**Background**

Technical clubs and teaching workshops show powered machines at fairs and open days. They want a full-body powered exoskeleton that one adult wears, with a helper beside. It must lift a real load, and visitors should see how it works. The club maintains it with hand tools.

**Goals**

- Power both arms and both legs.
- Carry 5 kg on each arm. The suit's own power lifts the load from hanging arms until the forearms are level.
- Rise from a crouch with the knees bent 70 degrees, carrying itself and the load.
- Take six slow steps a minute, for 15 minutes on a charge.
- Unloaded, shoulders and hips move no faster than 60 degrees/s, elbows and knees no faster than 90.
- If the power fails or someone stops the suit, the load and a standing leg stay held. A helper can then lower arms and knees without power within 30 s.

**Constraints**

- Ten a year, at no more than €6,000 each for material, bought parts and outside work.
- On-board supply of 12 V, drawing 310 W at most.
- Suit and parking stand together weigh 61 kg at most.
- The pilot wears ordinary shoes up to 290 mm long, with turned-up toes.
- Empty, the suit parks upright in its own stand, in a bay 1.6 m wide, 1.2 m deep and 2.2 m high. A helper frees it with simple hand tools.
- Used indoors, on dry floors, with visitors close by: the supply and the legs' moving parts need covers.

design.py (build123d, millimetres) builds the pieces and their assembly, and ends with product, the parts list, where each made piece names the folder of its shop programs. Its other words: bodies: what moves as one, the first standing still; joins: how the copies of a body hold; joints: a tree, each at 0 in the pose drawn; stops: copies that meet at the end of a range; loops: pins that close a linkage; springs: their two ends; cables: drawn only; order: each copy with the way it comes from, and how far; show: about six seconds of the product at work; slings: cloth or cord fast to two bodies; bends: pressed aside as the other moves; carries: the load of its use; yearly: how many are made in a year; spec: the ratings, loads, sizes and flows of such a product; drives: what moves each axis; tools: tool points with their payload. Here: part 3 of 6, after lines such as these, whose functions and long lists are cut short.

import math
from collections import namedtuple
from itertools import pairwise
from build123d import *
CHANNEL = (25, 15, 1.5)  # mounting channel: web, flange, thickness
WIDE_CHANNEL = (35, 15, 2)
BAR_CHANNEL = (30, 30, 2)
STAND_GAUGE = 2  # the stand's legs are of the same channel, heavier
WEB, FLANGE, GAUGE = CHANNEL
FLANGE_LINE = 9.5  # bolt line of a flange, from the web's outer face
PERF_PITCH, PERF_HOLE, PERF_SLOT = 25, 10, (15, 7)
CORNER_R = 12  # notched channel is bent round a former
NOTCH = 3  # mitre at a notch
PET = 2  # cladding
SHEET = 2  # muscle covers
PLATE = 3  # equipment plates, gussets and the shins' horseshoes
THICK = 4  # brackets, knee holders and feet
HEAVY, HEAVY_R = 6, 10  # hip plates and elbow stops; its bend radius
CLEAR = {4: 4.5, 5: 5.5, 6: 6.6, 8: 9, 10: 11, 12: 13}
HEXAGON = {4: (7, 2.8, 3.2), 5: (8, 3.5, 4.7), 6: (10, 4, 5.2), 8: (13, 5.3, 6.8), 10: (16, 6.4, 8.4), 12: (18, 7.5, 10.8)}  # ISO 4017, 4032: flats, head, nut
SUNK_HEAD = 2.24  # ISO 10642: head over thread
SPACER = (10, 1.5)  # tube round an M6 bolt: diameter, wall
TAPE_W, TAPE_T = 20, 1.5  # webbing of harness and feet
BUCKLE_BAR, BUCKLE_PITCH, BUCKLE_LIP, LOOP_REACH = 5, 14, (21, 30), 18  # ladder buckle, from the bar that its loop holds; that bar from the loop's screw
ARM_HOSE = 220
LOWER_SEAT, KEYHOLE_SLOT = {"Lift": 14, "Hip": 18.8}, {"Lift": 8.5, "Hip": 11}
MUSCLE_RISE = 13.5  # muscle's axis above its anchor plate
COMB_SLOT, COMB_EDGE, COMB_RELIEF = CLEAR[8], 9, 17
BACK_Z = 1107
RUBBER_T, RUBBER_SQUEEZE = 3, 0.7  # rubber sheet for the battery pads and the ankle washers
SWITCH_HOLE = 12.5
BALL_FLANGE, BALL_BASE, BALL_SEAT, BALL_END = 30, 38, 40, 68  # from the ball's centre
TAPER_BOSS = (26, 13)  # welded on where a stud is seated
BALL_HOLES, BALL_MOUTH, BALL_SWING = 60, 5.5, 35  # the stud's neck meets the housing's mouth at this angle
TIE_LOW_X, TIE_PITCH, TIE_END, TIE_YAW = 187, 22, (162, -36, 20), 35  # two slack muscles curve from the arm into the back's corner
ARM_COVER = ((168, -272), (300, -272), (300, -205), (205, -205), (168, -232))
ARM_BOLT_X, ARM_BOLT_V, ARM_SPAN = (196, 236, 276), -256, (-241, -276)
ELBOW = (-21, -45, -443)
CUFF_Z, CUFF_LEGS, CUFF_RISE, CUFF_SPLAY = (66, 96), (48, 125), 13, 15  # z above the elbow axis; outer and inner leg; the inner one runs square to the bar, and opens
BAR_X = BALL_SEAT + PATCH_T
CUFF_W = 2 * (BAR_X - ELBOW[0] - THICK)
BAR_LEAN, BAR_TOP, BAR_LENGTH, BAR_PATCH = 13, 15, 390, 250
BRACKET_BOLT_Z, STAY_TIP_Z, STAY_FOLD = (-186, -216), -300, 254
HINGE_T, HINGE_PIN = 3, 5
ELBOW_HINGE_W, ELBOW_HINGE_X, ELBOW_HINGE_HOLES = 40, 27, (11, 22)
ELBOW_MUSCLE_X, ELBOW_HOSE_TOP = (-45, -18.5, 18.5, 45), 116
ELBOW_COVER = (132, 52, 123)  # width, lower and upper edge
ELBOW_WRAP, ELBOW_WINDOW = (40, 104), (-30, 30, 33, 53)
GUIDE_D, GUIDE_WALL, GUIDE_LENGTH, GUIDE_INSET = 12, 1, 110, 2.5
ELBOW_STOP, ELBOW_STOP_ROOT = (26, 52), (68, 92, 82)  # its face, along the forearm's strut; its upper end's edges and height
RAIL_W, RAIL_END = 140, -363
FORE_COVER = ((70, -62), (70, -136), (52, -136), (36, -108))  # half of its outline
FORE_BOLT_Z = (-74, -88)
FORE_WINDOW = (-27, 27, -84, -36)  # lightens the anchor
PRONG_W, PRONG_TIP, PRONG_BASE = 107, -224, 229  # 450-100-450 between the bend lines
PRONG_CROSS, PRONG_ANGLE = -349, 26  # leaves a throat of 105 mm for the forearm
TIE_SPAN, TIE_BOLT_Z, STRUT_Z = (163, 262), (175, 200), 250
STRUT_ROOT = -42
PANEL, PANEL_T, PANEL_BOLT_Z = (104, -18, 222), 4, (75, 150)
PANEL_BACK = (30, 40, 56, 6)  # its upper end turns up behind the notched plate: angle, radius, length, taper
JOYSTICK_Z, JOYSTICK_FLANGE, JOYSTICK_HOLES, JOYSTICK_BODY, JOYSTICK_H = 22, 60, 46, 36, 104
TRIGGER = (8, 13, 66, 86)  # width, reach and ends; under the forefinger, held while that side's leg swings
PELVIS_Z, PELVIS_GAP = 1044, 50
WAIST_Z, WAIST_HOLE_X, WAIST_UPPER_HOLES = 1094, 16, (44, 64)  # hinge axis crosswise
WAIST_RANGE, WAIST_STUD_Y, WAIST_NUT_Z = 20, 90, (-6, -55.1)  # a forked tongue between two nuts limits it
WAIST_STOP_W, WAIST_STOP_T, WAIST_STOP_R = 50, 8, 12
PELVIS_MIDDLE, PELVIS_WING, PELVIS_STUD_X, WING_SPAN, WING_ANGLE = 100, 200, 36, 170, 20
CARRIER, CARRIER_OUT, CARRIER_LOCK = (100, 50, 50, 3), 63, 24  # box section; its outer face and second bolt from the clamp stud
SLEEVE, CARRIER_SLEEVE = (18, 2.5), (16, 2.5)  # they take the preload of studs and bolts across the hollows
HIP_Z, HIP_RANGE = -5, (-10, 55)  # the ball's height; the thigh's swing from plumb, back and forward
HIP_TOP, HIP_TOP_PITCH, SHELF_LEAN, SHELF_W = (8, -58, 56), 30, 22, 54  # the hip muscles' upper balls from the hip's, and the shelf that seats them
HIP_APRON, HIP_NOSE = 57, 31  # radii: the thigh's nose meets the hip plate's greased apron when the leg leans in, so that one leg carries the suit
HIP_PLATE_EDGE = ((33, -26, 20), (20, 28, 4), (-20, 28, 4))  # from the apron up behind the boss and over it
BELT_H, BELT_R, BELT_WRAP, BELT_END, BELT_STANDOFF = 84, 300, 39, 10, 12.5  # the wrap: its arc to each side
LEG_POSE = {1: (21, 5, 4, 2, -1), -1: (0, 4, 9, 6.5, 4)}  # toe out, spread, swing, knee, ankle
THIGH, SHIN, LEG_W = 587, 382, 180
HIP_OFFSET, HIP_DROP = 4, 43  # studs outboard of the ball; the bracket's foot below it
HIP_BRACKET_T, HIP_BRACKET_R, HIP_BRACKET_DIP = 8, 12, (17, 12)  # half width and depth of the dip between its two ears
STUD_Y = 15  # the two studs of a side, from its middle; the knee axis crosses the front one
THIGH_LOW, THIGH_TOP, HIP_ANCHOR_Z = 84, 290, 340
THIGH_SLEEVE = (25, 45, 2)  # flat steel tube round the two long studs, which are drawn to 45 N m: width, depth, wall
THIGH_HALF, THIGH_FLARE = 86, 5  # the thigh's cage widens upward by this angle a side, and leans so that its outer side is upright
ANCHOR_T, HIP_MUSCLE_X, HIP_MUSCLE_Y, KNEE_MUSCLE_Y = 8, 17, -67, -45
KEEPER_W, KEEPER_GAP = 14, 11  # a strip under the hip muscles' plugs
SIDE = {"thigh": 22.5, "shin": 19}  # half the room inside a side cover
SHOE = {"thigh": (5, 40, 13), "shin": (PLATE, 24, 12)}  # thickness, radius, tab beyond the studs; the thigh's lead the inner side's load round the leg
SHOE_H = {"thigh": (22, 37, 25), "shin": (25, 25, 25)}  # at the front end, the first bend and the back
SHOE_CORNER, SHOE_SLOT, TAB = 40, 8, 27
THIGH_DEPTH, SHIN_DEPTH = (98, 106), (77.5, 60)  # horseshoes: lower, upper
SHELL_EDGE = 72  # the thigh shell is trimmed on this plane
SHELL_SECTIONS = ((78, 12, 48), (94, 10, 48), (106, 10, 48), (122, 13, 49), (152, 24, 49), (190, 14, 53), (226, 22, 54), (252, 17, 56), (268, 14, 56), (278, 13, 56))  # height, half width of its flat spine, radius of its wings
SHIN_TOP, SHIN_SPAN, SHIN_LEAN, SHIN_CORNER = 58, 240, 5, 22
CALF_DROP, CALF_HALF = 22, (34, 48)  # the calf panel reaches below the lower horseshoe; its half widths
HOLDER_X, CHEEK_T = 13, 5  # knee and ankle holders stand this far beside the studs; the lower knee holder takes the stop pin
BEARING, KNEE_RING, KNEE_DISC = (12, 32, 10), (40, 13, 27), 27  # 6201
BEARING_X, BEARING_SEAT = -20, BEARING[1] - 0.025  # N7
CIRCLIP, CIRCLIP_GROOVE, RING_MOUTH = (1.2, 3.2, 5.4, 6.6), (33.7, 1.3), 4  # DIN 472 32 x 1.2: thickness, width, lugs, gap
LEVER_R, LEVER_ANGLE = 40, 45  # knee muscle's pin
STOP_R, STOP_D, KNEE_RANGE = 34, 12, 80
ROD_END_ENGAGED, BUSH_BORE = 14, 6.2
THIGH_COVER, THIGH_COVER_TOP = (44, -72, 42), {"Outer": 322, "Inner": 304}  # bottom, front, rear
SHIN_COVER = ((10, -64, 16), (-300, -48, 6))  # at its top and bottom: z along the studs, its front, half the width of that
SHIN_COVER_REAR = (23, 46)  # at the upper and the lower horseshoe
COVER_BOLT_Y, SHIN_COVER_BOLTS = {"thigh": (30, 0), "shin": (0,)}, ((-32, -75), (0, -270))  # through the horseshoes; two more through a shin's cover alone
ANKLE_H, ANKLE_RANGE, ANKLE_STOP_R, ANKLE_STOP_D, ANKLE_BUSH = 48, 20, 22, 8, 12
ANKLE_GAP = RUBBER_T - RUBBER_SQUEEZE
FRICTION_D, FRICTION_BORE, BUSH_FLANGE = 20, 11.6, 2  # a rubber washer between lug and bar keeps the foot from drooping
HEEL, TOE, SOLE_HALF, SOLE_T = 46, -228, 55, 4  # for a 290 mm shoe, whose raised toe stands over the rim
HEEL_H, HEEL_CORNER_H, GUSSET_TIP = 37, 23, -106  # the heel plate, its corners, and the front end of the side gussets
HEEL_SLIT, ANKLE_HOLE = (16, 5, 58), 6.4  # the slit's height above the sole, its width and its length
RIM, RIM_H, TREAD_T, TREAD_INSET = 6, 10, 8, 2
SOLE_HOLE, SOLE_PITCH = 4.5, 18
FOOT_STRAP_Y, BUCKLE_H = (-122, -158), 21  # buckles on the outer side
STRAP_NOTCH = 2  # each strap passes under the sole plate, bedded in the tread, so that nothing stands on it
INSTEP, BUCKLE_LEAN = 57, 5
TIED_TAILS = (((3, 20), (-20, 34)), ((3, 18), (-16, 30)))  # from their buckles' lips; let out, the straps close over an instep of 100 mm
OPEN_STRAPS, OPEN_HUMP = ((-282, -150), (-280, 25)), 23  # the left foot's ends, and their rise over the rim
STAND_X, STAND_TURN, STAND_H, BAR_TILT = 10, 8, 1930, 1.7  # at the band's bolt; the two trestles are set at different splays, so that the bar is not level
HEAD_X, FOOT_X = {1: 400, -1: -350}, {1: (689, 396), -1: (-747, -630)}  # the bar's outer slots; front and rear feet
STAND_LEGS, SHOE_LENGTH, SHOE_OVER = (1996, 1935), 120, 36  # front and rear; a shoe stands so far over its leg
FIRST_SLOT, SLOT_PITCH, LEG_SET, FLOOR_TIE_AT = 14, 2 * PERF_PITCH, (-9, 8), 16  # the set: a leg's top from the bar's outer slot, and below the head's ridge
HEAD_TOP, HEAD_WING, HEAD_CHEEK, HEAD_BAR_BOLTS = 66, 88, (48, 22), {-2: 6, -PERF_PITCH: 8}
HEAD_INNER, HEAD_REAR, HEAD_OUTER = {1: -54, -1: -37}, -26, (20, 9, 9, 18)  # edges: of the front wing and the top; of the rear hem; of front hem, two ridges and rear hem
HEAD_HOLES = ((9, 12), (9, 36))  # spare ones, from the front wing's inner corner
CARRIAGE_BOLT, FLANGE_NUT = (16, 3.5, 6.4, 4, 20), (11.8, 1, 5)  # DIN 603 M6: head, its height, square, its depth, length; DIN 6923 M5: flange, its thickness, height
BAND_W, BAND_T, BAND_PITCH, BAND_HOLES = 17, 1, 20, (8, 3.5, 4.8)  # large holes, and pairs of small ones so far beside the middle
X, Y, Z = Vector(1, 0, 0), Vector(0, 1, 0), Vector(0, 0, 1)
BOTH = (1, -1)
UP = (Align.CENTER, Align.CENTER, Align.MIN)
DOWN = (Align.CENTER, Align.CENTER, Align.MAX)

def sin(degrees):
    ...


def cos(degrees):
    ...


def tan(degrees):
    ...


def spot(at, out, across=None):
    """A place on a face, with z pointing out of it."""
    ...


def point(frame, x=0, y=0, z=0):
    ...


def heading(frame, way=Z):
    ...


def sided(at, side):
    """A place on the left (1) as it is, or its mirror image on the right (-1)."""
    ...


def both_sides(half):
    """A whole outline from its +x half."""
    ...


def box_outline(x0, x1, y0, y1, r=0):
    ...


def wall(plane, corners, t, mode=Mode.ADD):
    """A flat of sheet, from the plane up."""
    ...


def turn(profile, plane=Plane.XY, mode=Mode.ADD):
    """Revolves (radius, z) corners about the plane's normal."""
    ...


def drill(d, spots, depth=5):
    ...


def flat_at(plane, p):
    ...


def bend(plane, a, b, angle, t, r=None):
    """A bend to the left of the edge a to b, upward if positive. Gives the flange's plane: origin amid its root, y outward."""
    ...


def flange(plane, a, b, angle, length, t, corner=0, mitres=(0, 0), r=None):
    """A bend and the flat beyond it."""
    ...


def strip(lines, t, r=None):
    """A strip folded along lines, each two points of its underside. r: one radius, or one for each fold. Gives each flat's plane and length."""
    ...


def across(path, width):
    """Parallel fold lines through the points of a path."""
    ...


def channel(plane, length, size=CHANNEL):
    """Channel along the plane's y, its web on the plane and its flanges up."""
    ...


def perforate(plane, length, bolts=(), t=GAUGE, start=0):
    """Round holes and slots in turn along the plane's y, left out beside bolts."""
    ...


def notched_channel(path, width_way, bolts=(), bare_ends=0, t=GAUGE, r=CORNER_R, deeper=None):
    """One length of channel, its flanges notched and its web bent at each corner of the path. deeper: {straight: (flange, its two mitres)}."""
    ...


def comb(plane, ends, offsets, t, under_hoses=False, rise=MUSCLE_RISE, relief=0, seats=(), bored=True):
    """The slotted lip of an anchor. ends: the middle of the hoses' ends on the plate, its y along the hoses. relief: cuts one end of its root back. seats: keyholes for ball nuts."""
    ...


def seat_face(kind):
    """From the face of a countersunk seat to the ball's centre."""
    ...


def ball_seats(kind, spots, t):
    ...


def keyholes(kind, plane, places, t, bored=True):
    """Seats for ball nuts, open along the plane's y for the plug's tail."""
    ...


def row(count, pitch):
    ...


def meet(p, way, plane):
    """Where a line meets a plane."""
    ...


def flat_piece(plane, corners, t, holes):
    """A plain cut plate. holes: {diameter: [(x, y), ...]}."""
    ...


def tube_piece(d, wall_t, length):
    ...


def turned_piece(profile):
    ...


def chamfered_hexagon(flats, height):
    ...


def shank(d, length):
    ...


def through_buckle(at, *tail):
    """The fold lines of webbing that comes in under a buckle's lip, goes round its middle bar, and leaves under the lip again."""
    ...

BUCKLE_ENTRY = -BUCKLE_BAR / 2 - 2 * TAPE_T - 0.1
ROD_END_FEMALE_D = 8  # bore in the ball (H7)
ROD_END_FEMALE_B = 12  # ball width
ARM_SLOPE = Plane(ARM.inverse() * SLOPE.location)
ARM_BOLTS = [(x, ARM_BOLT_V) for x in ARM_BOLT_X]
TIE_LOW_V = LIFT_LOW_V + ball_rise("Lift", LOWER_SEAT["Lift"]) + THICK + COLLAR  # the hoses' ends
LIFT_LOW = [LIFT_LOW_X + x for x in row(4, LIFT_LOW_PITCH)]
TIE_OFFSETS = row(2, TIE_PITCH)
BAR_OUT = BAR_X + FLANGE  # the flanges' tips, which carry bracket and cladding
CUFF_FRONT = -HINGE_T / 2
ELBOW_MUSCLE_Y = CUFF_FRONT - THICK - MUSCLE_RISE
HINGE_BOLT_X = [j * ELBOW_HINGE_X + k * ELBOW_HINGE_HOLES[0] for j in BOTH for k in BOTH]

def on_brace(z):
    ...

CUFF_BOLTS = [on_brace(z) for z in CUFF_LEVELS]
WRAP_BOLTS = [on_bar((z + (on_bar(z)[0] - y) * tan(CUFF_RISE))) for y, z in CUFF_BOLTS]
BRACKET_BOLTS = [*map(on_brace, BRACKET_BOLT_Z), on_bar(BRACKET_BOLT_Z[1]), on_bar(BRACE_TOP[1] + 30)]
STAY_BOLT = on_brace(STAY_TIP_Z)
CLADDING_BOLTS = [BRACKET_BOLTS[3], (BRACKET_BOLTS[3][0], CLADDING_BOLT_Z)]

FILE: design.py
def make_cuff():
    """Notched channel round the front of the upper arm; the slot in its short leg fits the brace at either level."""
    half, inner = WEB / 2 - 2 * GAUGE, CORNER_R + 2 * NOTCH - CUFF_W / 2
    skew, (y0, y1) = -half * tan(CUFF_RISE), (y - ELBOW[1] for y, _ in CUFF_BOLTS)
    side, bolt = spot((CUFF_W / 2, (y0 + y1) / 2, 0), X, Y), spot((0, CUFF_FRONT, 0), Y)
    front, fold = Plane((inner, CUFF_FRONT, 0), -Z, Y), [(-half, NOTCH + skew), (half, NOTCH - skew)]
    with BuildPart() as cuff:
        notched_channel([(CUFF_W / 2, CUFF_LEGS[0], 0), (CUFF_W / 2, CUFF_FRONT, 0), front.origin], -Z, [side, bolt])
        wall(front, [(-half, 0), (half, 0), *fold[::-1]], GAUGE)
        leg = Plane(bend(front, *fold, 90 - CUFF_SPLAY, GAUGE, CORNER_R).location * Rot(Z=CUFF_RISE) * Pos(0, 2 * NOTCH))
        wall(leg, [(-half, -2 * NOTCH - skew), (half, skew - 2 * NOTCH), (half, 0), (-half, 0)], GAUGE)
        channel(leg, CUFF_LEGS[1])
        perforate(leg, CUFF_LEGS[1])
        drill(CLEAR[6], [bolt])
        with BuildSketch(Plane(side)):
            SlotCenterToCenter(y1 - y0, CLEAR[6])
        extrude(amount=-GAUGE, mode=Mode.SUBTRACT)
    return cuff.part


ARM_BASE = ARM_SLOPE.offset(-MUSCLE_RISE - THICK)


def make_arm_bracket(bored=True):
    """The angle on the arm: a lip for the six muscles, and a leg that ties bar and brace together. The four ball seats are bored after bending."""
    side = Plane.YZ.offset(BAR_OUT)
    inner = [ARM_BASE.from_local_coords((ARM_COVER[0][0], v)) for v in ARM_SPAN]
    fold = [meet(p, ARM_BASE.x_dir, side) for p in inner]
    middle = (TIE_LOW_X + TIE_OFFSETS[0] + LIFT_LOW[-1] + (LOWER_SEAT["Lift"] - COMB_SLOT) / 2) / 2
    with BuildPart() as bracket:
        strip([inner, fold, [p + Y * 20 for p in fold]], THICK)
        (y0, z0), (y1, z1) = BRACKET_BOLTS[2:]
        root = [flat_at(side, p + Y * 20) for p in fold]
        wall(side, [*root, (-20, z0 - 14, 10), (y0 + 16, z0 - 14, 4), (y1 + 9, z1 + 24, 4), (y1 - 22, z1 + 24, 4)], THICK)
        comb(ARM_BASE, Pos(middle, TIE_LOW_V), [TIE_LOW_X + x - middle for x in TIE_OFFSETS], THICK, relief=COMB_RELIEF, seats=[x - middle for x in LIFT_LOW], bored=bored)
        drill(CLEAR[6], [ARM_BASE.location * Pos(*p) for p in ARM_BOLTS] + [spot((BAR_OUT, *p), X) for p in BRACKET_BOLTS])
    return bracket.part


def make_bracket_stay():
    """The gusset that carries the muscles' pull from the middle of the bracket to the brace."""
    edge, foot = ([Vector(BAR_X, *on_brace(z)) + Y * dy for z in (BRACKET_BOLT_Z[0] + 12, STAY_TIP_Z - 12)] for dy in (11, -16))
    root = ARM_BASE.from_local_coords((STAY_FOLD, ARM_SPAN[0]))
    gusset = Plane(root, z_dir=(foot[0] - root).cross(foot[1] - root))
    tab = [ARM_BASE.from_local_coords((ARM_BOLTS[0][0] - 10, v)) for v in ARM_SPAN]
    with BuildPart() as stay:
        strip([line[::-1] for line in (tab, [meet(p, ARM_BASE.x_dir, gusset) for p in tab], foot, edge)], PLATE)
        drill(CLEAR[6], [ARM_BASE.location * Pos(*p) for p in ARM_BOLTS[:2]] + [spot((BAR_X, *p), X) for p in (*BRACKET_BOLTS[:2], STAY_BOLT)], 4)
    return stay.part


def make_elbow_anchor():
    """Carries the hinges and the muscles' upper ends, and wraps round the cuffs to the bar and the brace."""
    face, side = Plane((0, CUFF_FRONT, 0), X, -Y), Plane.YZ.offset(CUFF_W / 2)
    half, root, (low, top) = max(ELBOW_MUSCLE_X) + COMB_EDGE, CUFF_W / 2 - THICK, ELBOW_WRAP
    holes = [(0, z) for z in CUFF_Z] + [(x, ELBOW_HINGE_HOLES[1]) for x in HINGE_BOLT_X]
    start, brace = CUFF_FRONT + THICK, CUFF_BOLTS[1][0] - ELBOW[1]
    tips = [point(Pos(Vector(0, *p) - ELBOW) * Rot(X=BAR_LEAN), 0, 11, -k * 10) for p, k in zip(WRAP_BOLTS, BOTH)]
    with BuildPart() as anchor:
        wall(face, [(half - 6, 9, 3), (root, low), (root, top), (-half, top), (-half, ELBOW_COVER[1]), (6 - half, 9, 3)], THICK)
        comb(face, Pos(0, ELBOW_HOSE_TOP) * Rot(Z=180), ELBOW_MUSCLE_X, THICK, under_hoses=True)
        bend(face, (root, top), (root, low), -90, THICK)
        wall(side, [(start, low), *((p.Y, p.Z, 4) for p in tips), (brace - 8, CUFF_Z[1] + 10, 10), (start, top)], THICK)
        wall(face, box_outline(*ELBOW_WINDOW, 6), THICK, Mode.SUBTRACT)
        drill(CLEAR[6], [face.location * Pos(*p) for p in holes] + [spot(Vector(BAR_X, *p) - ELBOW, X) for p in CUFF_BOLTS + WRAP_BOLTS + CLADDING_BOLTS[1:]])
    return anchor.part


def make_muscle_guide():
    """Welded behind a cover's edge; the muscles bend over it as the elbow closes"""
    return tube_piece(GUIDE_D, GUIDE_WALL, GUIDE_LENGTH)


def make_elbow_cover():
    width, low, top = ELBOW_COVER
    return flat_piece(Plane.XZ, box_outline(-width / 2, width / 2, low, top, 2), SHEET, {CLEAR[6]: [(0, z) for z in CUFF_Z]})


def straight_channel(length, holes, size=CHANNEL, flange_holes=()):
    """A length of channel along y. holes: [(y, diameter)] in the web; flange_holes likewise, through both flanges."""
    with BuildPart() as piece:
        channel(Plane.XY, length, size)
        perforate(Plane.XY, length, [Pos(0, y) for y, _ in holes], size[2])
        for y, d in holes:
            drill(d, [Pos(0, y)])
        for y, d in flange_holes:
            drill(d, [spot((0, y, FLANGE_LINE + (size[1] - FLANGE) / 2), X)], size[0])
    return piece.part


def make_elbow_cross_bar():
    return straight_channel(CUFF_W, [(CUFF_W / 2 + x, CLEAR[6]) for x in HINGE_BOLT_X] + [(y, PERF_HOLE) for y in (10, CUFF_W - 10)])


# ================================================================ forearm; from the middle of the elbow axis
RAIL_FRONT = HINGE_T / 2 + THICK
RAIL_Y = RAIL_FRONT + WEB / 2
PRONGS = Pos(0, RAIL_Y, PRONG_CROSS) * Rot(X=-PRONG_ANGLE)
PRONG_X = (PRONG_W - WEB) / 2
PANEL_FACE = Plane((0, -FLANGE_LINE - PANEL_T, 0), X, -Y)
PANEL_BOLTS = [(k * PRONG_X, z) for k in BOTH for z in PANEL_BOLT_Z]
JOYSTICK_BOLTS = [(j * JOYSTICK_HOLES / 2, k * JOYSTICK_HOLES / 2) for j in BOTH for k in BOTH]
STRUT = point(PRONGS, z=STRUT_Z) - Vector(0, RAIL_Y, STRUT_ROOT)
PRONG_GAP = (RAIL_W - PRONG_W) / 2 - GAUGE
FORE_BOLTS = [(k * (RAIL_W / 2 - FLANGE_LINE), z) for k in BOTH for z in FORE_BOLT_Z]
FORE_ANCHOR_BOLTS = [(x, -ELBOW_HINGE_HOLES[1]) for x in HINGE_BOLT_X] + FORE_BOLTS


def make_forearm_rails():
    top = FLANGE_LINE - ELBOW_HINGE_HOLES[1]
    sides = [spot((k * RAIL_W / 2, RAIL_Y, z), X) for k in BOTH for z in (STRUT_ROOT, PRONG_CROSS)]
    with BuildPart() as rails:
        notched_channel(both_sides([(RAIL_W / 2, RAIL_Y, RAIL_END), (RAIL_W / 2, RAIL_Y, top)]), -Y, sides)
        drill(CLEAR[6], sides + [spot((x, RAIL_FRONT, z), Y) for x, z in FORE_ANCHOR_BOLTS], 2)
    return rails.part

def make_forearm_anchor():
    """Takes the muscles' lower ends, and leads their pull straight back into the hinges."""
    face = Plane((0, RAIL_FRONT, 0), X, -Y)
    with BuildPart() as anchor:
        wall(face, both_sides([(RAIL_W / 2, FORE_BOLT_Z[1] - 7, 2), (RAIL_W / 2, FORE_BOLT_Z[0] + 8, 4), (max(HINGE_BOLT_X) + 12, -12, 4)]), THICK)
        wall(face, box_outline(*FORE_WINDOW, 8), THICK, Mode.SUBTRACT)
        comb(face, Pos(0, ELBOW_HOSE_TOP - ARM_HOSE), ELBOW_MUSCLE_X, THICK, under_hoses=True, rise=HINGE_T / 2 - ELBOW_MUSCLE_Y)
        drill(CLEAR[6], [face.location * Pos(*p) for p in FORE_ANCHOR_BOLTS])
    return anchor.part


def make_forearm_cover():
    return flat_piece(Plane.XZ, both_sides([(*p, 2) for p in FORE_COVER]), SHEET, {CLEAR[6]: FORE_BOLTS})


def make_prong_frame():
    """One metre of channel, notched through web and inner flange and bent to a U whose legs are the prongs."""
    lip, web = FLANGE - 2 * GAUGE, WEB - 4 * GAUGE
    y = FLANGE - FLANGE_LINE - lip / 2
    bolts = [spot((x, -FLANGE_LINE, z), Y) for x, z in PANEL_BOLTS]
    cut = WEB - CORNER_R
    with BuildPart() as frame:
        flats = strip(across(both_sides([(PRONG_W / 2, y, PRONG_TIP), (PRONG_W / 2, y, PRONG_BASE)]), -Y * lip), GAUGE, CORNER_R)
        for (plane, length), mitres in zip(flats, ((cut, 0), (cut, cut), (0, cut))):
            face = flange(plane, (lip / 2, length), (lip / 2, 0), 90, web, GAUGE, mitres=mitres)
            flange(face, (mitres[0] - length / 2, web), (length / 2 - mitres[1], web), 90, lip, GAUGE)
            perforate(Plane(face.from_local_coords((length / 2 - mitres[1], web / 2)), face.y_dir, face.z_dir), length - sum(mitres), bolts)
        drill(CLEAR[6], bolts + [spot((k * PRONG_W / 2, 0, z), X) for k in BOTH for z in (0, *TIE_BOLT_Z)], 2)
    return frame.part


def make_forearm_tie():
    return straight_channel(TIE_SPAN[1] - TIE_SPAN[0], [(z - TIE_SPAN[0], CLEAR[6]) for z in (*TIE_BOLT_Z, STRUT_Z)])


def make_forearm_strut():
    return straight_channel(STRUT.length + WEB, [(WEB / 2, CLEAR[6]), (WEB / 2 + STRUT.length, CLEAR[6])])


def make_elbow_stop():
    """Welded to the side of the elbow anchor. The forearm's outer strut lands on it, so that the elbow cannot bend backward."""
    way, (front, rear, top) = STRUT.normalized(), ELBOW_STOP_ROOT
    face = [(*tuple(Vector(0, RAIL_Y, STRUT_ROOT) + way * s + X.cross(way) * WEB / 2)[1:], 2) for s in ELBOW_STOP]
    return flat_piece(Plane.YZ.offset(-HEAVY / 2), [*face, (rear, ELBOW_WRAP[0], 20), (rear, top, 3), (front, top, 3), (front, ELBOW_WRAP[0], 20)], HEAVY, {})


def make_forearm_panel():
    (width, low, top), (angle, r, length, taper), face = PANEL, PANEL_BACK, PANEL_FACE.offset(-PANEL_T)
    holes = {7: PANEL_BOLTS, JOYSTICK_BODY + 1: [(0, JOYSTICK_Z)], CLEAR[4]: [(x, JOYSTICK_Z + z) for x, z in JOYSTICK_BOLTS]}
    with BuildPart() as panel:
        wall(face, both_sides([(width / 2, low, 16), (width / 2, top)]), PANEL_T)
        flange(face, (-width / 2, top), (width / 2, top), angle, length, PANEL_T, corner=8, mitres=(taper, taper), r=r)
        for d, places in holes.items():
            drill(d, [face.location * Pos(*p) for p in places])
    return panel.part


def make_joystick_base():
    half = JOYSTICK_FLANGE / 2
    with BuildPart() as base:
        wall(Plane.XY, box_outline(-half, half, -half, half, 5), 4)
        boot = [(23, 4), (23, 12, 3), (18, 13), (18, 21, 3), (13, 22), (13, 30, 3), (0, 30)]
        turn([(0, -24), (JOYSTICK_BODY / 2, -24, 2), (JOYSTICK_BODY / 2, 4), *boot])
        with Locations((0, 0, 26)):
            Sphere(9.05, mode=Mode.SUBTRACT)
        drill(CLEAR[4], [Pos(*p) for p in JOYSTICK_BOLTS])
    return base.part


def make_joystick_lever():
    with BuildPart() as lever:
        with Locations((0, 0, 26)):
            Sphere(9)
        turn([(0, 26), (5, 26), (5, 40), (9, 44, 3), (10, 70, 30), (8.5, JOYSTICK_H - 10), (0, JOYSTICK_H - 10)])
        width, reach, low, top = TRIGGER
        wall(Plane.YZ.offset(-width / 2), [(0, low), (2 - reach, low, 2), (-reach, top, 2), (0, top)], width)
    return lever.part


def make_joystick_button():
    return turned_piece([(0, JOYSTICK_H - 10), (7.5, JOYSTICK_H - 10), (7.5, JOYSTICK_H, 4), (0, JOYSTICK_H)])


# ================================================================ pelvis
PELVIS = Pos(0, (WIDE_CHANNEL[0] - WEB) / 2 - PLATE, PELVIS_Z)
WING = Pos(PELVIS_STUD_X, 0, 0) * Rot(Z=-WING_ANGLE)  # x along the wing, from its stud
WING_END = (PELVIS_WING - WING_SPAN) / 2
CLAMP, LOCK = point(WING, WING_SPAN), point(WING, WING_SPAN - CARRIER_LOCK)
HIP = CLAMP + Vector(CARRIER_OUT + BALL_SEAT, 0, HIP_Z)
HIP_SHELF = Pos(*HIP_TOP) * Rot(X=-SHELF_LEAN)  # from the hip's ball
HIP_SEAT_SPOTS = [HIP_SHELF * Pos(x, 0, -seat_face("Hip")) for x in row(2, HIP_TOP_PITCH)]
WAIST_LOWER_HOLES = [WAIST_Z - PELVIS_Z + k * (PELVIS_GAP / 2 - FLANGE_LINE) for k in BOTH]
WAIST_STOP_BOLTS = [spot((k * WAIST_HOLE_X, WIDE_CHANNEL[0] / 2 + WAIST_STOP_T, j * (PELVIS_GAP / 2 - FLANGE_LINE)), Y, X) for j in BOTH for k in BOTH]
BELT_BOLT = (WIDE_CHANNEL[0] / 2 + BELT_STANDOFF + PET + BELT_R) * tan(WING_ANGLE) - PELVIS_STUD_X / cos(WING_ANGLE)  # where the belt runs along the wing
BELT_SPOTS = [WING * spot((BELT_BOLT, -WIDE_CHANNEL[0] / 2, k * (PELVIS_GAP / 2 + FLANGE_LINE)), -Y, X) for k in BOTH]


def make_pelvis_middle():
    half = PELVIS_MIDDLE / 2
    return straight_channel(PELVIS_MIDDLE, [(half + k * PELVIS_STUD_X, CLEAR[12]) for k in BOTH], WIDE_CHANNEL, [(half + k * WAIST_HOLE_X, CLEAR[6]) for k in BOTH])


def make_pelvis_nut_plate():
    """Lies behind a flange of the pelvis, where no spanner reaches"""
    return flat_piece(Plane.XY, box_outline(-5.5, 9, -WAIST_HOLE_X - 9, WAIST_HOLE_X + 9, 3), HEAVY, {6: [(0, k * WAIST_HOLE_X) for k in BOTH]})  # M6


def make_waist_stop():
    """Its long tongue leads the hip muscles' reaction into the battery tray."""
    top, half, stud, t = BACK_Z - PELVIS_Z + WAIST_NUT_Z[0], WAIST_STOP_W / 2, WAIST_STUD_Y - PELVIS.position.Y, WAIST_STOP_T
    face, root = Plane((0, WIDE_CHANNEL[0] / 2 + t, 0), X, -Y), top - t - WAIST_STOP_R
    with BuildPart() as stop:
        wall(face, both_sides([(half, 1 - PELVIS_GAP / 2, 4), (half, root)]), t)
        tongue = bend(face, (-half, root), (half, root), -90, t, WAIST_STOP_R)
        wall(tongue, both_sides([(half, 0), (14, stud + 18 - tongue.origin.Y, 4)]), t)
        with BuildSketch(Plane.XY.offset(top)), Locations((0, stud + 14.5)):
            SlotOverall(40, CLEAR[8], rotation=90)
        extrude(amount=-t, mode=Mode.SUBTRACT)
        drill(CLEAR[6], WAIST_STOP_BOLTS, t)
    return stop.part


def make_pelvis_wing():
    holes = [(WING_END, CLEAR[12]), (WING_END + WING_SPAN - CARRIER_LOCK, CLEAR[8]), (WING_END + WING_SPAN, CLEAR[10])]
    return straight_channel(PELVIS_WING, holes, WIDE_CHANNEL, [(WING_END + BELT_BOLT, CLEAR[6])])


def make_pelvis_sleeve():
    return tube_piece(*SLEEVE, PELVIS_GAP - 2 * WIDE_CHANNEL[2])


CARRIER_HOLES = [(0, 0, CLEAR[10]), *((LOCK.X - CLAMP.X, k * (LOCK.Y - CLAMP.Y), CLEAR[8]) for k in BOTH)]


def make_hip_carrier():
    width, length, height, t = CARRIER
    with BuildPart() as carrier:
        with BuildSketch(Plane.XZ), Locations((CARRIER_OUT - width / 2, 0)):
            RectangleRounded(width, height, 2 * t)
            RectangleRounded(width - 2 * t, height - 2 * t, t, mode=Mode.SUBTRACT)
        extrude(amount=length / 2, both=True)
        for x, y, d in CARRIER_HOLES:
            drill(d, [Pos(x, y)], height)
        drill(CLEAR[12], [spot((CARRIER_OUT, 0, HIP_Z), X)])
    return carrier.part


def make_carrier_sleeve():
    return tube_piece(*CARRIER_SLEEVE, CARRIER[2] - 2 * CARRIER[3])


def make_hip_plate():
    """Welded over the whole of the carrier's end, with the boss welded into it. Its shelf seats the two muscles, and its apron is the hip's sideways stop; from the ball's centre"""
    face = Plane.YZ.offset(-BALL_SEAT)
    root = -seat_face("Hip") - HEAVY - HEAVY_R
    (front, rear), (chin, nape) = ([flat_at(face, point(HIP_SHELF, 0, -k * SHELF_W / 2, root - drop)) for k, drop in zip(BOTH, drops)] for drops in ((0, 0), (10, 5)))
    apron = [(HIP_APRON / cos(15) * sin(angle), -HIP_APRON / cos(15) * cos(angle), r) for angle, r in ((-70, 40), (-40, 40), (-10, 40), (20, 8))]
    with BuildPart() as plate:
        wall(face, [front, (*chin, 10), *apron, *HIP_PLATE_EDGE, (*nape, 2), rear], HEAVY)
        drill(TAPER_BOSS[0] + 0.4, [face.location], HEAVY)
        flange(face, front, rear, 90, BALL_SEAT - HEAVY - HEAVY_R + HIP_TOP[0] + HIP_TOP_PITCH + 3, HEAVY, corner=16, mitres=(8, 8), r=HEAVY_R)
        ball_seats("Hip", HIP_SEAT_SPOTS, HEAVY)
    return plate.part


def make_belt_cladding():
    """One curved band, from hip to hip."""
    centre, half = point(BELT_SPOTS[0], z=BELT_STANDOFF + PET + BELT_R), BELT_H / 2
    end = Plane(Pos(0, centre.Y) * Rot(Z=BELT_WRAP) * spot((0, BELT_R + PET, 0), -Y, X))
    with BuildPart() as belt:
        wall(end, box_outline(-BELT_END, 0, -half, half), PET)
        flange(end, (0, half), (0, -half), 2 * BELT_WRAP, BELT_END, PET, r=BELT_R)
        drill(CLEAR[6], [sided(at * Pos(0, 0, BELT_STANDOFF), k) for at in BELT_SPOTS for k in BOTH])
    return belt.part


# ================================================================ thigh and shin
THIGH_SIDE = Pos(THIGH_HALF, STUD_Y, 0) * Rot(Y=THIGH_FLARE)  # amid the two studs of the outer side, in the cage
THIGH_CAGE = Pos(LEG_W / 2, STUD_Y, 0) * THIGH_SIDE.inverse()
THIGH_SIDES = {k: THIGH_CAGE * sided(THIGH_SIDE, k) for k in BOTH}
SHIN_SIDE = Pos(LEG_W / 2, STUD_Y, -SHIN_TOP) * Rot(Y=SHIN_LEAN)
HIP_BALL = Vector(LEG_W / 2 - HIP_OFFSET, STUD_Y, THIGH)
THIGH_SLEEVE_SPAN = {
    "Lower": (THIGH_LOW + SHOE["thigh"][0], THIGH_TOP - SHOE["thigh"][0]),
    "Middle": (THIGH_TOP, HIP_ANCHOR_Z),
    "Upper": (HIP_ANCHOR_Z + ANCHOR_T, THIGH - HIP_DROP - HIP_BRACKET_T),
}
LEVER = Vector(0, -LEVER_R * sin(LEVER_ANGLE), LEVER_R * cos(LEVER_ANGLE))
ANKLE = Vector(0, STUD_Y, -SHIN)
ANKLE_BAR_X = round(point(SHIN_SIDE, z=-SHIN_SPAN).X) - HOLDER_X - THICK  # its inner face
HEEL_HALF = ANKLE_BAR_X - ANKLE_GAP
# side, its span, depth at both ends, corner
FRAMES = {"thigh": (THIGH_SIDE, (THIGH_LOW, THIGH_TOP), THIGH_DEPTH, SHOE_CORNER), "shin": (SHIN_SIDE, (-SHIN_SPAN, 0), SHIN_DEPTH, SHIN_CORNER)}
COVER_BOLT = {"thigh": THICK + 17, "shin": PLATE + 14}  # from a horseshoe's outer face


def thigh_frame(side):
    toe, spread, swing = LEG_POSE[side][:3]
    return PELVIS * Pos(HIP) * Rot(Z=toe) * Rot(Y=-spread) * Rot(X=-swing) * Pos(-HIP_BALL)


def horseshoe_line(part, z, front):
    """The inside of the leg's frame at a height along its studs, from the outer front end round the back."""
    side, (z0, z1), (d0, d1), corner = FRAMES[part]
    share = (z - z0) / (z1 - z0)
    kink = point(side, -SIDE[part], d0 + (d1 - d0) * (share if part == "thigh" else round(share)) - corner, z)
    return [Vector(p) for p in both_sides([tuple(point(side, -SIDE[part], front, z)), tuple(kink), tuple(kink + Vector(-corner, corner, 0))])]


def rear_spot(part, z, x=0):
    """A place on the inside of the frame's back."""
    low, high = (horseshoe_line(part, level, 0)[2] for level in (z, z + 10))
    return spot((x, low.Y, low.Z), X.cross(high - low), X)


def cover_levels(part):
    z0, z1 = FRAMES[part][1]
    return z0 + COVER_BOLT[part], z1 - COVER_BOLT[part]


CALF = rear_spot("shin", -COVER_BOLT["shin"]) * Pos(0, COVER_BOLT["shin"] - SHIN_SPAN, -PLATE)  # the panel's face, level with the lower end of the studs
CALF_STANDOFF = SHIN_DEPTH[0] - SHIN_DEPTH[1] - PLATE - PET
THIGH_SWITCH, SHIN_SWITCH = rear_spot("thigh", 190) * Pos(0, 0, PET), {1: CALF * Pos(0, 13 - CALF_DROP), -1: CALF * Pos(0, SHIN_SPAN / 2)}


def make_horseshoe(part, upper):
    """A band round the back of the leg, with a tab for the studs at each side. The shin's are slotted."""
    (side, span, _, _), (t, radius, over) = FRAMES[part], SHOE[part]
    face, way, half = span[upper], 1 if upper else -1, SIDE[part]
    root, far = face - way * 2 * t, [face - way * (t + height) for height in SHOE_H[part] + SHOE_H[part][::-1]]
    level = cover_levels(part)[upper]
    with BuildPart() as shoe:
        flats = strip([[horseshoe_line(part, z, -TAB)[n] for z in sorted((root - way, edge), reverse=True)] for n, edge in enumerate(far)], t, radius)
        for k, (plane, _) in zip(BOTH, (flats[0], flats[-1])):
            ends, neck = ([flat_at(plane, point(sided(side, k), -k * half, y, z)) for y in (-TAB, TAB)] for z in (root, level))
            wall(plane, ends + neck[::-1], t)
            flange(plane, *ends[::k * way], 90, half - 2 * t + over, t, corner=4)
            drill(CLEAR[10], [sided(side, k) * Pos(0, j * STUD_Y, face) for j in BOTH])
            drill(CLEAR[6], [sided(side * spot((-half, y, level), X), k) for y in COVER_BOLT_Y[part]])
        drill(CLEAR[6], [rear_spot(part, level)])
        if part == "shin":
            middle = horseshoe_line(part, (root - way + far[0]) / 2, 0)
            for (plane, length), (a, b), count in zip(flats[1:], pairwise(middle[1:]), (1, 2, 1)):
                with BuildSketch(Plane((a + b) / 2, b - a, plane.z_dir)), GridLocations(0.6 * length, 0, count, 1):
                    SlotOverall(max(round(0.6 * length / count), SHOE_SLOT + 1), SHOE_SLOT)
                extrude(amount=t, mode=Mode.SUBTRACT)
    return shoe.part


def shell_section(z, half, r, hollow=True, edge=SHELL_EDGE):
    """Across the thigh shell, or across the room that it closes."""
    with BuildSketch(Plane.XY.offset(z)) as section:
        with Locations((0, meet(Z * z, Y, Plane(rear_spot("thigh", THIGH_LOW))).Y - r)):
            SlotCenterToCenter(2 * half, 2 * r)
            SlotCenterToCenter(2 * half, 2 * (r - PET), mode=Mode.SUBTRACT if hollow else Mode.INTERSECT)
        with Locations((0, edge)):
            Rectangle(LEG_W * 2, LEG_W, align=(Align.CENTER, Align.MIN), mode=Mode.INTERSECT)
    return section.sketch


def make_thigh_shell():
    """Formed hot to the back of the thigh."""
    with BuildPart() as shell:
        loft([shell_section(*sizes) for sizes in SHELL_SECTIONS])
        drill(CLEAR[6], [rear_spot("thigh", z) for z in cover_levels("thigh")])
        drill(SWITCH_HOLE, [THIGH_SWITCH])
    return shell.part


def make_calf_panel(side):
    """Lies behind the upper horseshoe and stands in front of the lower one."""
    face = Plane(CALF).offset(-PET)
    holes = {CLEAR[6]: [flat_at(face, rear_spot("shin", z).position) for z in cover_levels("shin")], SWITCH_HOLE: [flat_at(face, SHIN_SWITCH[side].position)]}
    return flat_piece(face, both_sides([(CALF_HALF[0], -CALF_DROP, 4), (CALF_HALF[1], SHIN_SPAN - 9, 3)]), PET, holes)


def cover_bolts(part):
    """y and z on a side, and the thickness of the horseshoe that each bolt passes."""
    return [(y, z, SHOE[part][0]) for z in cover_levels(part) for y in COVER_BOLT_Y[part]] + [(*p, 0) for p in SHIN_COVER_BOLTS if part == "shin"]


def make_thigh_cover(which):
    (low, front, rear), top, half = THIGH_COVER, THIGH_COVER_TOP[which], SIDE["thigh"]
    with BuildPart() as cover:
        strip([((x, y, low), (x, y, top)) for x, y in both_sides([(half, rear), (half, front)])], PET)
        cut = Plane.YZ.offset(-2 * half)
        wall(cut, [(front + 6, low), (rear, low), (rear, THIGH_LOW), (front + 14, low + 16, 6)], 4 * half, Mode.SUBTRACT)  # room for the bent knee and its muscle
        drill(CLEAR[6], [spot((0, y, z), X) for y, z, _ in cover_bolts("thigh")], 2 * half)
    return cover.part


def make_shin_cover():
    """Deep and square at the knee, it runs to a narrow keel at the ankle."""
    (top, low), (upper, lower), half = (end[0] for end in SHIN_COVER), SHIN_COVER_REAR, SIDE["shin"]
    lines = list(zip(*([(x, y, z) for x, y in both_sides([(half, lower), (half, front + 2 * (half - nose)), (nose, front)])] for z, front, nose in SHIN_COVER[::-1])))
    with BuildPart() as cover:
        strip(lines, PET)
        cut = Plane.YZ.offset(-2 * half)
        wall(cut, [(-42, top + 1), (-34, 3), (upper, 3), (upper, -30), (lower, -0.6 * SHIN_SPAN), (lower, top + 1)], 4 * half, Mode.SUBTRACT)  # room for the knee unit
        wall(cut, [(-8, low - 1), (lower, low - 1), (lower, -SHIN_SPAN)], 4 * half, Mode.SUBTRACT)  # room for the heel
        drill(CLEAR[6], [spot((0, y, z), X) for y, z, _ in cover_bolts("shin")], 2 * half)
    return cover.part


def make_hip_bracket():
    """Joins the ball joint's flange to the two long studs, and ends in the round nose of the sideways stop; from the ball's centre."""
    t, r, half, (dip, deep) = HIP_BRACKET_T, HIP_BRACKET_R, HIP_NOSE, HIP_BRACKET_DIP
    root = r - HIP_DROP
    with BuildPart() as bracket:
        ear = Plane.YZ.offset(BALL_BASE)
        wall(ear, both_sides([(half, root), (BALL_HOLES / 2 + 12, -12, 8), (BALL_HOLES / 2 + 12, 12, 11), (dip, 12, 8), (dip, -deep, 14)]), t)
        flange(ear, (half, root), (-half, root), -90, BALL_BASE - r, t, r=r)
        with Locations((0, 0, -HIP_DROP)):
            Cylinder(HIP_NOSE, t, 180, rotation=(0, 0, 90), align=(Align.CENTER, Align.MIN, Align.MAX))
        drill(CLEAR[10], [spot((BALL_BASE, k * BALL_HOLES / 2, 0), X) for k in BOTH] + [Pos(HIP_OFFSET, k * STUD_Y, -HIP_DROP) for k in BOTH], t + 1)
    return bracket.part


def make_thigh_sleeve(which):
    (width, depth, t), (low, top) = THIGH_SLEEVE, THIGH_SLEEVE_SPAN[which]
    with BuildPart() as sleeve:
        with BuildSketch(Plane.XY.offset(low)):
            Rectangle(width, depth)
            Rectangle(width - 2 * t, depth - 2 * t, mode=Mode.SUBTRACT)
        extrude(amount=top - low)
        if which == "Lower":
            drill(CLEAR[SPACER[0]], [spot((0, 0, z), X) for z in cover_levels("thigh")], width)  # two of the cover's spacers pass
    return sleeve.part


def make_knee_anchor():
    """Takes the inner knee muscle, on top of the short studs"""
    corners = both_sides([(12, KNEE_MUSCLE_Y - 12, 8), (15, -STUD_Y, 20), (12, TAB, 8)])
    return flat_piece(Plane.XY, corners, ANCHOR_T, {CLEAR[10]: [(0, STUD_Y), (0, -STUD_Y), (0, KNEE_MUSCLE_Y)]})


def make_hip_anchor():
    """Takes the two hip muscles from above, and the outer knee muscle from below."""
    edge = LOWER_SEAT["Hip"] / 2 + 5
    with BuildPart() as anchor:
        wall(Plane.XY, both_sides([(HIP_MUSCLE_X + edge, HIP_MUSCLE_Y - edge + 2, 8), (HIP_MUSCLE_X + edge, HIP_MUSCLE_Y + edge, 20), (SIDE["thigh"], -STUD_Y, 20), (THIGH_SLEEVE[0] / 2, TAB, 4)]), ANCHOR_T)
        keyholes("Hip", Plane((0, HIP_MUSCLE_Y, 0), -X, Z), both_sides([(HIP_MUSCLE_X, 0)]), ANCHOR_T)
        drill(CLEAR[10], [Pos(0, y) for y in (STUD_Y, -STUD_Y, KNEE_MUSCLE_Y)], ANCHOR_T)
        drill(6, [Pos(0, HIP_MUSCLE_Y)], ANCHOR_T)  # M6
    return anchor.part


def make_hip_keeper():
    """Keeps the slack muscles' balls in their keyholes"""
    half = HIP_MUSCLE_X + KEEPER_W / 2
    return flat_piece(Plane.XY, box_outline(-half, half, -KEEPER_W / 2, KEEPER_W / 2, 4), SHEET, {CLEAR[6]: [(0, 0)]})


# ================================================================ knee unit; from its axis, x = 0 at the studs and +x away from the pilot's knee
def make_knee_upper_holder(k):
    """Carries the bearing. The stop pin runs in its notch, from the straight leg to the full bend. The inner one (-1) is cranked to the lean of its studs."""
    root, horn, pin = KNEE_DISC + 1, STOP_R + 6, STOP_D / 2
    front, rear = STUD_Y - TAB, STUD_Y + TAB
    bent = [tuple(point(Rot(X=KNEE_RANGE), 0, pin, -r))[1:] for r in (KNEE_DISC - 4, horn)]
    face, studs = Plane.YZ.offset(HOLDER_X), Pos(-LEG_W / 2, 0, 0) * sided(THIGH_SIDES[k], k)
    foot = [point(studs, j * HOLDER_X, 0, THIGH_LOW - THICK) for j in BOTH]
    crank = [meet(foot[0], heading(studs), face)] if k < 0 else []
    with BuildPart() as holder:
        with BuildSketch(face):
            Circle(KNEE_DISC)
        extrude(amount=THICK)
        wall(face, [(front, root), (front, 0), *bent, (rear, root)], THICK)
        wall(face, [(-pin, 0), (-pin, -horn, 1), (-pin - 10, -horn + 2, 4), (-KNEE_DISC + 2, -6)], THICK)
        strip(across([(HOLDER_X, STUD_Y, root), *crank, *foot], Y * 2 * TAB), THICK)
        drill(KNEE_RING[0] + 0.2, [face.location])
        drill(CLEAR[10], [studs * Pos(0, j * STUD_Y, THIGH_LOW) for j in BOTH])
    return holder.part


def knee_ring_profile(bore=BEARING_SEAT, grooved=True):
    """From the bearing's outer face; a shoulder holds the bearing on one side and a circlip on the other."""
    (outside, back, shoulder), (groove, width), mouth = KNEE_RING, CIRCLIP_GROOVE, -RING_MOUTH
    clip = [(bore / 2, 0), (groove / 2, 0), (groove / 2, -width), (bore / 2, -width)] * grooved
    return [(bore / 2 + 0.5, mouth), (outside / 2 - 0.5, mouth), (outside / 2, mouth + 0.5), (outside / 2, back), (shoulder / 2, back),
            (shoulder / 2, BEARING[2]), (bore / 2, BEARING[2]), *clip, (bore / 2, mouth + 0.5)]


def make_knee_bearing_ring():
    return turned_piece(knee_ring_profile())


def make_knee_lower_holder():
    """Its cheek lies between the pilot's knee and all that moves, with its three pins ground flush; its foot leans with the shin's studs."""
    studs = Pos(0, STUD_Y, -SHIN_TOP) * Rot(Y=SHIN_LEAN)
    face = Plane.YZ.offset(-HOLDER_X - CHEEK_T)
    corner, root = meet(studs.position, heading(studs, X), face), 14 - SHIN_TOP
    with BuildPart() as holder:
        strip(across([point(studs, HOLDER_X - 1), corner, (corner.X, STUD_Y, root)], Y * 2 * TAB), CHEEK_T, 1.5 * CHEEK_T)
        wall(face, [(STUD_Y - TAB, root), (STUD_Y + TAB, root), (16, 15, 14), (LEVER.Y + 2, LEVER.Z + 17, 10), (LEVER.Y - 18, LEVER.Z + 3, 10)], CHEEK_T)
        drill(STOP_D + 0.2, [face.location * Pos(*p) for p in ((0, 0), (0, -STOP_R), (LEVER.Y, LEVER.Z))])
        drill(CLEAR[10], [studs * Pos(0, k * STUD_Y) for k in BOTH])
    return holder.part


KNEE_PIN_END, LEVER_PIN_END = BEARING_X - 13, -ROD_END_FEMALE_B / 2 - 11


def knee_pin_profile():
    seat, spigot = BEARING[0] / 2, STOP_D / 2
    return [(0, KNEE_PIN_END), (4, KNEE_PIN_END), (5, KNEE_PIN_END + 1), (5, BEARING_X + 1.5), (seat - 0.5, BEARING_X + 1.5), (seat, BEARING_X + 2), (seat, BEARING_X + BEARING[2]),
            (8, BEARING_X + BEARING[2]), (8, HOLDER_X), (spigot, HOLDER_X), (spigot, HOLDER_X + CHEEK_T - 0.5), (spigot - 0.5, HOLDER_X + CHEEK_T), (0, HOLDER_X + CHEEK_T)]


def make_knee_pin():
    return turned_piece(knee_pin_profile())


def make_stop_pin(d, length):
    return tube_piece(d, 0, length)


def make_bearing_ring(outer):
    return tube_piece(BEARING[1], 6.75, BEARING[2]) if outer else tube_piece(18.4, 3.2, BEARING[2])


def lever_pin_profile():
    """Carries a knee muscle's rod end, whose ball a nut draws against its shoulder."""
    ball, seat, body, top = ROD_END_FEMALE_B / 2, ROD_END_FEMALE_D / 2, STOP_D / 2, HOLDER_X + CHEEK_T
    return [(0, LEVER_PIN_END), (seat - 1, LEVER_PIN_END), (seat, LEVER_PIN_END + 1), (seat, ball), (5.2, ball), (body, ball + 2), (body, top - 0.5), (body - 0.5, top), (0, top)]


def make_lever_pin():
    return turned_piece(lever_pin_profile())


# ================================================================ ankle and foot; the foot from the middle of the ankle axis
SOLE_TOP = -ANKLE_H
SOLE_LOW, SOLE_CORNERS = SOLE_TOP - SOLE_T, (12, SOLE_HALF - 4)
BUSH_LENGTH = ANKLE_GAP + THICK + BUSH_FLANGE
STIRRUP_X = SOLE_HALF - TAPE_T  # a strap's inner face, where it rises through the sole plate's notch
FOOT_BUCKLES = [Pos(STIRRUP_X - BUCKLE_BAR / 2, y, SOLE_TOP + BUCKLE_H) * Rot(Z=-90) * Rot(X=90 + BUCKLE_LEAN) * Rot(Y=180) for y in FOOT_STRAP_Y]
ANKLE_SCREWS = [spot((k * (HEEL_HALF - THICK), 0, 0), X * -k) for k in BOTH]


def make_ankle_bar():
    """From the shin's studs down to the ankle; the foot's stop pin swings in its fork. Origin on the ankle axis, at its inner face."""
    studs = Pos(-ANKLE - X * ANKLE_BAR_X) * SHIN_SIDE * Pos(0, 0, -SHIN_SPAN)
    corner = meet(studs.position, heading(studs, X), Plane.YZ)
    root = corner.Z - 14
    fork = [tuple(point(Rot(X=ANKLE_RANGE), 0, ANKLE_STOP_D / 2, -r))[1:] for r in (ANKLE_STOP_R + 6, ANKLE_STOP_R - 5)]
    with BuildPart() as bar:
        strip(across([point(studs, HOLDER_X - 1), corner, (0, 0, root)], -Y * 2 * TAB), THICK)
        wall(Plane.YZ, both_sides([(TAB, root), (15, 40, 30), (15, 0, 20), (22, -20, 4), fork[0], (*fork[1], 2)]), THICK)
        drill(ANKLE_BUSH + 0.3, [spot(p, X) for p in ((0, 0, 0), meet(point(studs, 0, 0, SHIN_SPAN + SHIN_COVER_BOLTS[1][1]), heading(studs, X), Plane.YZ))])  # the upper one passes a cover's spacer
        drill(CLEAR[10], [studs * Pos(0, k * STUD_Y) for k in BOTH])
    return bar.part


def ankle_bush_profile():
    neck = BUSH_LENGTH - BUSH_FLANGE
    return [(BUSH_BORE / 2, 0), (ANKLE_BUSH / 2 - 0.3, 0), (ANKLE_BUSH / 2, 0.3), (ANKLE_BUSH / 2, neck), (FRICTION_D / 2, neck), (FRICTION_D / 2, BUSH_LENGTH), (BUSH_BORE / 2, BUSH_LENGTH)]


def make_ankle_bush():
    return turned_piece(ankle_bush_profile())


def make_ankle_friction_washer():
    return tube_piece(FRICTION_D, (FRICTION_D - FRICTION_BORE) / 2, RUBBER_T)


def sole_outline(grow=0):
    return both_sides([(SOLE_HALF + grow, y, r + grow) for y, r in zip((HEEL + 3 + grow, TOE - grow), SOLE_CORNERS)])


def make_sole_plate():
    with BuildPart() as sole:
        wall(Plane.XY.offset(SOLE_LOW), sole_outline(), SOLE_T)
        grid = [(x, HEEL - 28 - k * SOLE_PITCH) for k in range(13) for x in row(4 + k % 2, SOLE_PITCH)]
        drill(SOLE_HOLE, [Pos(*p, SOLE_TOP) for p in grid])
        with BuildSketch(Plane.XY.offset(SOLE_TOP)), Locations(*((k * SOLE_HALF, y) for k in BOTH for y in FOOT_STRAP_Y)):
            RectangleRounded(2 * STRAP_NOTCH, TAPE_W + 3, 1)
        extrude(amount=-SOLE_T, mode=Mode.SUBTRACT)
    return sole.part


def make_heel_plate():
    """Welded on the sole, between the gussets."""
    half, (level, width, length), back = HEEL_HALF - THICK, HEEL_SLIT, Plane((0, HEEL, SOLE_TOP), X, -Y)
    with BuildPart() as plate:
        wall(back, both_sides([(half, 0), (half, HEEL_CORNER_H), (half - 8, HEEL_H, 3)]), PLATE)
        with BuildSketch(back), Locations((0, level)):
            SlotOverall(length, width)
        extrude(amount=PLATE, mode=Mode.SUBTRACT)
    return plate.part


def make_heel_gusset():
    """Welded on the sole; it carries one side of the ankle."""
    corners = [(HEEL, SOLE_TOP), (HEEL, SOLE_TOP + HEEL_CORNER_H), (10, 15, 10), (-16, 15, 14), (GUSSET_TIP, SOLE_TOP + RIM_H, 4), (GUSSET_TIP, SOLE_TOP)]
    with BuildPart() as gusset:
        wall(Plane.YZ.offset(HEEL_HALF - THICK), corners, THICK)
        with Locations(ANKLE_SCREWS[0]):
            CounterSinkHole(ANKLE_HOLE / 2, 6 * SUNK_HEAD / 2, 2 * THICK, 90)
        drill(ANKLE_STOP_D + 0.2, [spot((HEEL_HALF, 0, -ANKLE_STOP_R), X)])
    return gusset.part


def make_tread():
    return flat_piece(Plane.XY.offset(SOLE_LOW - TREAD_T), sole_outline(RIM - TREAD_INSET), TREAD_T, {})


def make_sole_rim():
    """A rubber strip that is glued round the sole plate; its ends meet at the heel."""
    corners = sole_outline()
    path = [(0.5, corners[0][1]), *(c[:2] for c in corners), (-0.5, corners[0][1])]
    with BuildPart() as rim:
        strip(across([(*p, SOLE_LOW + (SOLE_T + RIM_H) / 2) for p in path], Z * (SOLE_T + RIM_H)), RIM, [c[2] for c in corners])
    return rim.part


def stirrup(y):
    """A foot strap from the loop round its buckle, under the sole plate, to the inner side."""
    x, r, low = STIRRUP_X, BUCKLE_BAR / 2, -SOLE_T - 0.5
    path = [(x - 0.03, 1), (x - 0.03, BUCKLE_H - 9), (x - 2 * r, BUCKLE_H - r), (x - 2 * r, BUCKLE_H + r), (x, BUCKLE_H + r), (x, low), (-x, low)]
    return [(x, y, SOLE_TOP + z) for x, z in path]

def make_tied_foot_strap(which):
    """Buckled: across the instep to the other strap's buckle."""
    y0, y1, top, buckle = FOOT_STRAP_Y[which], FOOT_STRAP_Y[1 - which], INSTEP + which * 3 * TAPE_T, FOOT_BUCKLES[1 - which]
    over = [(x, y0 + share * (y1 - y0), SOLE_TOP + z) for x, share, z in ((-STIRRUP_X, 0, 36), (-24, 0.3, top), (20, 0.8, top))]
    path = [*stirrup(y0), *over, point(buckle, 0, BUCKLE_LIP[1] + 4, BUCKLE_ENTRY)]
    with BuildPart() as strap:
        strip(across(path, -Y * TAPE_W) + through_buckle(buckle, *TIED_TAILS[which]), TAPE_T)
    return strap.part


def make_open_foot_strap(which):
    """Undone: over the rim and out along the floor."""
    y0, (x, y), (knee, ankle) = FOOT_STRAP_Y[which], OPEN_STRAPS[which], LEG_POSE[1][3:]
    foot = thigh_frame(1) * Rot(X=knee) * Pos(ANKLE) * Rot(X=ankle)
    floor, rim = Plane(foot.inverse()).offset(0.7 + TAPE_T + which * (TAPE_T + 1)), -SOLE_HALF - RIM
    hump = [(edge, y0, SOLE_TOP + OPEN_HUMP) for edge in (-STIRRUP_X, rim - 6)]
    spread = [meet(p, Z, floor) for p in (Vector(rim - 34, y0 + y / 12), Vector(x, y0 + y))]
    with BuildPart() as strap:
        strip(across([*stirrup(y0), *hump, *spread], -Y * TAPE_W), TAPE_T)
    return strap.part


# ================================================================ stand
STAND = Pos(STAND_X, 0, 0) * Rot(Z=STAND_TURN)
BAR = Pos(0, 0, STAND_H) * Rot(Y=-BAR_TILT)  # on top of its web
BAR_ENDS = HEAD_X[-1] - FIRST_SLOT, HEAD_X[1] + FIRST_SLOT
LEG_REACH = STAND_LEGS[0], STAND_LEGS[1] + SHOE_OVER
HEAD_BOLTS = FIRST_SLOT, FIRST_SLOT + SLOT_PITCH


def stand_leg(side, rear):
    """The outer face of a leg's web, with y down the leg from its top. The leg is spread until its lowest corner stands on the floor."""
    way, along = 1 if rear else -1, heading(BAR, X)
    ridge, reach, lowest = point(BAR, HEAD_X[side] + side * LEG_SET[0], way * HEAD_TOP / 2), LEG_SET[1] + LEG_REACH[rear], 0
    web, height, t = WIDE_CHANNEL if rear else (WEB, FLANGE, 0)
    for _ in range(4):
        x, z = FOOT_X[side][rear] - ridge.X, lowest - ridge.Z
        down = Vector(x, way * math.sqrt(reach ** 2 - x ** 2 - z ** 2), z) / reach
        inward = down.cross(along).normalized() * way
        lowest = abs(down.cross(inward).Z) * web / 2 - inward.Z * (height - t)
    return spot(ridge + down * LEG_SET[1], inward, down.cross(inward))


def leg_slot(side, rear, above_foot):
    """The slot nearest to a place on a leg, on the outer face of its web."""
    y = FIRST_SLOT + SLOT_PITCH * round((LEG_REACH[rear] - above_foot - FIRST_SLOT) / SLOT_PITCH)
    return inside(stand_leg(side, rear) * Pos(0, y), 0)


def make_mounting_channel(length, size):
    """As it is sold, with slots and round holes in turn."""
    with BuildPart() as piece:
        channel(Plane.XY, length, size)
        with BuildSketch():
            with Locations(*((0, y) for y in range(FIRST_SLOT, length - PERF_HOLE, SLOT_PITCH))):
                SlotOverall(*PERF_SLOT, rotation=90)
            with Locations(*((0, y) for y in range(FIRST_SLOT + PERF_PITCH, length - PERF_HOLE, SLOT_PITCH))):
                Circle(PERF_HOLE / 2)
        extrude(amount=size[2], mode=Mode.SUBTRACT)
    return piece.part


def make_stand_leg(rear):
    return make_mounting_channel(STAND_LEGS[rear], (WEB, FLANGE, STAND_GAUGE))


def make_stand_bar():
    return make_mounting_channel(BAR_ENDS[1] - BAR_ENDS[0], BAR_CHANNEL)


def shoe_place(side):
    return stand_leg(side, True) * Pos(0, LEG_REACH[1] - SHOE_LENGTH, -WIDE_CHANNEL[2])


def make_stand_shoe():
    slots = [(shoe_place(1).inverse() * leg_slot(1, True, n * SLOT_PITCH)).position.Y for n in (1, 2)]
    return straight_channel(SHOE_LENGTH, [(y, CLEAR[6]) for y in (*slots, SHOE_LENGTH - FLOOR_TIE_AT)], WIDE_CHANNEL)


def make_stand_head(side):
    """A saddle over the top bar. Its wings take a front and a rear leg, and a cheek stiffens the front one."""
    webs = [(BAR * Pos(HEAD_X[side], 0, 0)).inverse() * stand_leg(side, rear) for rear in (False, True)]
    ridges = [Y * way * HEAD_TOP / 2 for way in (-1, 1)]
    hems = [ridge + Vector(0, *tuple(heading(web, Y))[1:]).normalized() * HEAD_WING for ridge, web in zip(ridges, webs)]
    (height, depth), square, inner = HEAD_CHEEK, PERF_SLOT[1], HEAD_INNER[side]
    with BuildPart() as head:
        flats = strip([[p + X * side * x for x in span[::side]] for p, *span in zip((hems[0], *ridges, hems[1]), (inner, inner, inner, HEAD_REAR), HEAD_OUTER)], PLATE)
        front = Plane(hems[0], X, flats[0][0].z_dir)
        cheek = flange(front, *[(side * inner, y) for y in (0, height)][::side], -90, depth, PLATE, corner=4)
        drill(CLEAR[6], [*(front.location * Pos(side * (inner + x), y) for x, y in HEAD_HOLES), *(cheek.location * Pos(k * height / 4, depth / 2) for k in BOTH)])
        for x, d in HEAD_BAR_BOLTS.items():
            drill(CLEAR[d], [Pos(side * x, 0)])
        with Locations(*(web * Pos(0, y) for web in webs for y in HEAD_BOLTS)):
            Box(square, square, 3 * PLATE, mode=Mode.SUBTRACT)
    return head.part


def make_carriage_bolt():
    head, height, square, depth, length = CARRIAGE_BOLT
    with BuildPart() as bolt:
        turn([*shank(6, length), (head / 2, 0), (head / 4, height, 8), (0, height)])
        Box(square, square, depth, align=DOWN)
    return bolt.part


def make_flange_nut():
    d, t, height = FLANGE_NUT
    with BuildPart() as nut:
        chamfered_hexagon(HEXAGON[5][0], height)
        Cylinder(d / 2, t, align=UP)
        Hole(2.5)
    return nut.part


BAND_TOP = point(BAR, z=-BAR_CHANNEL[2] - BAND_T)
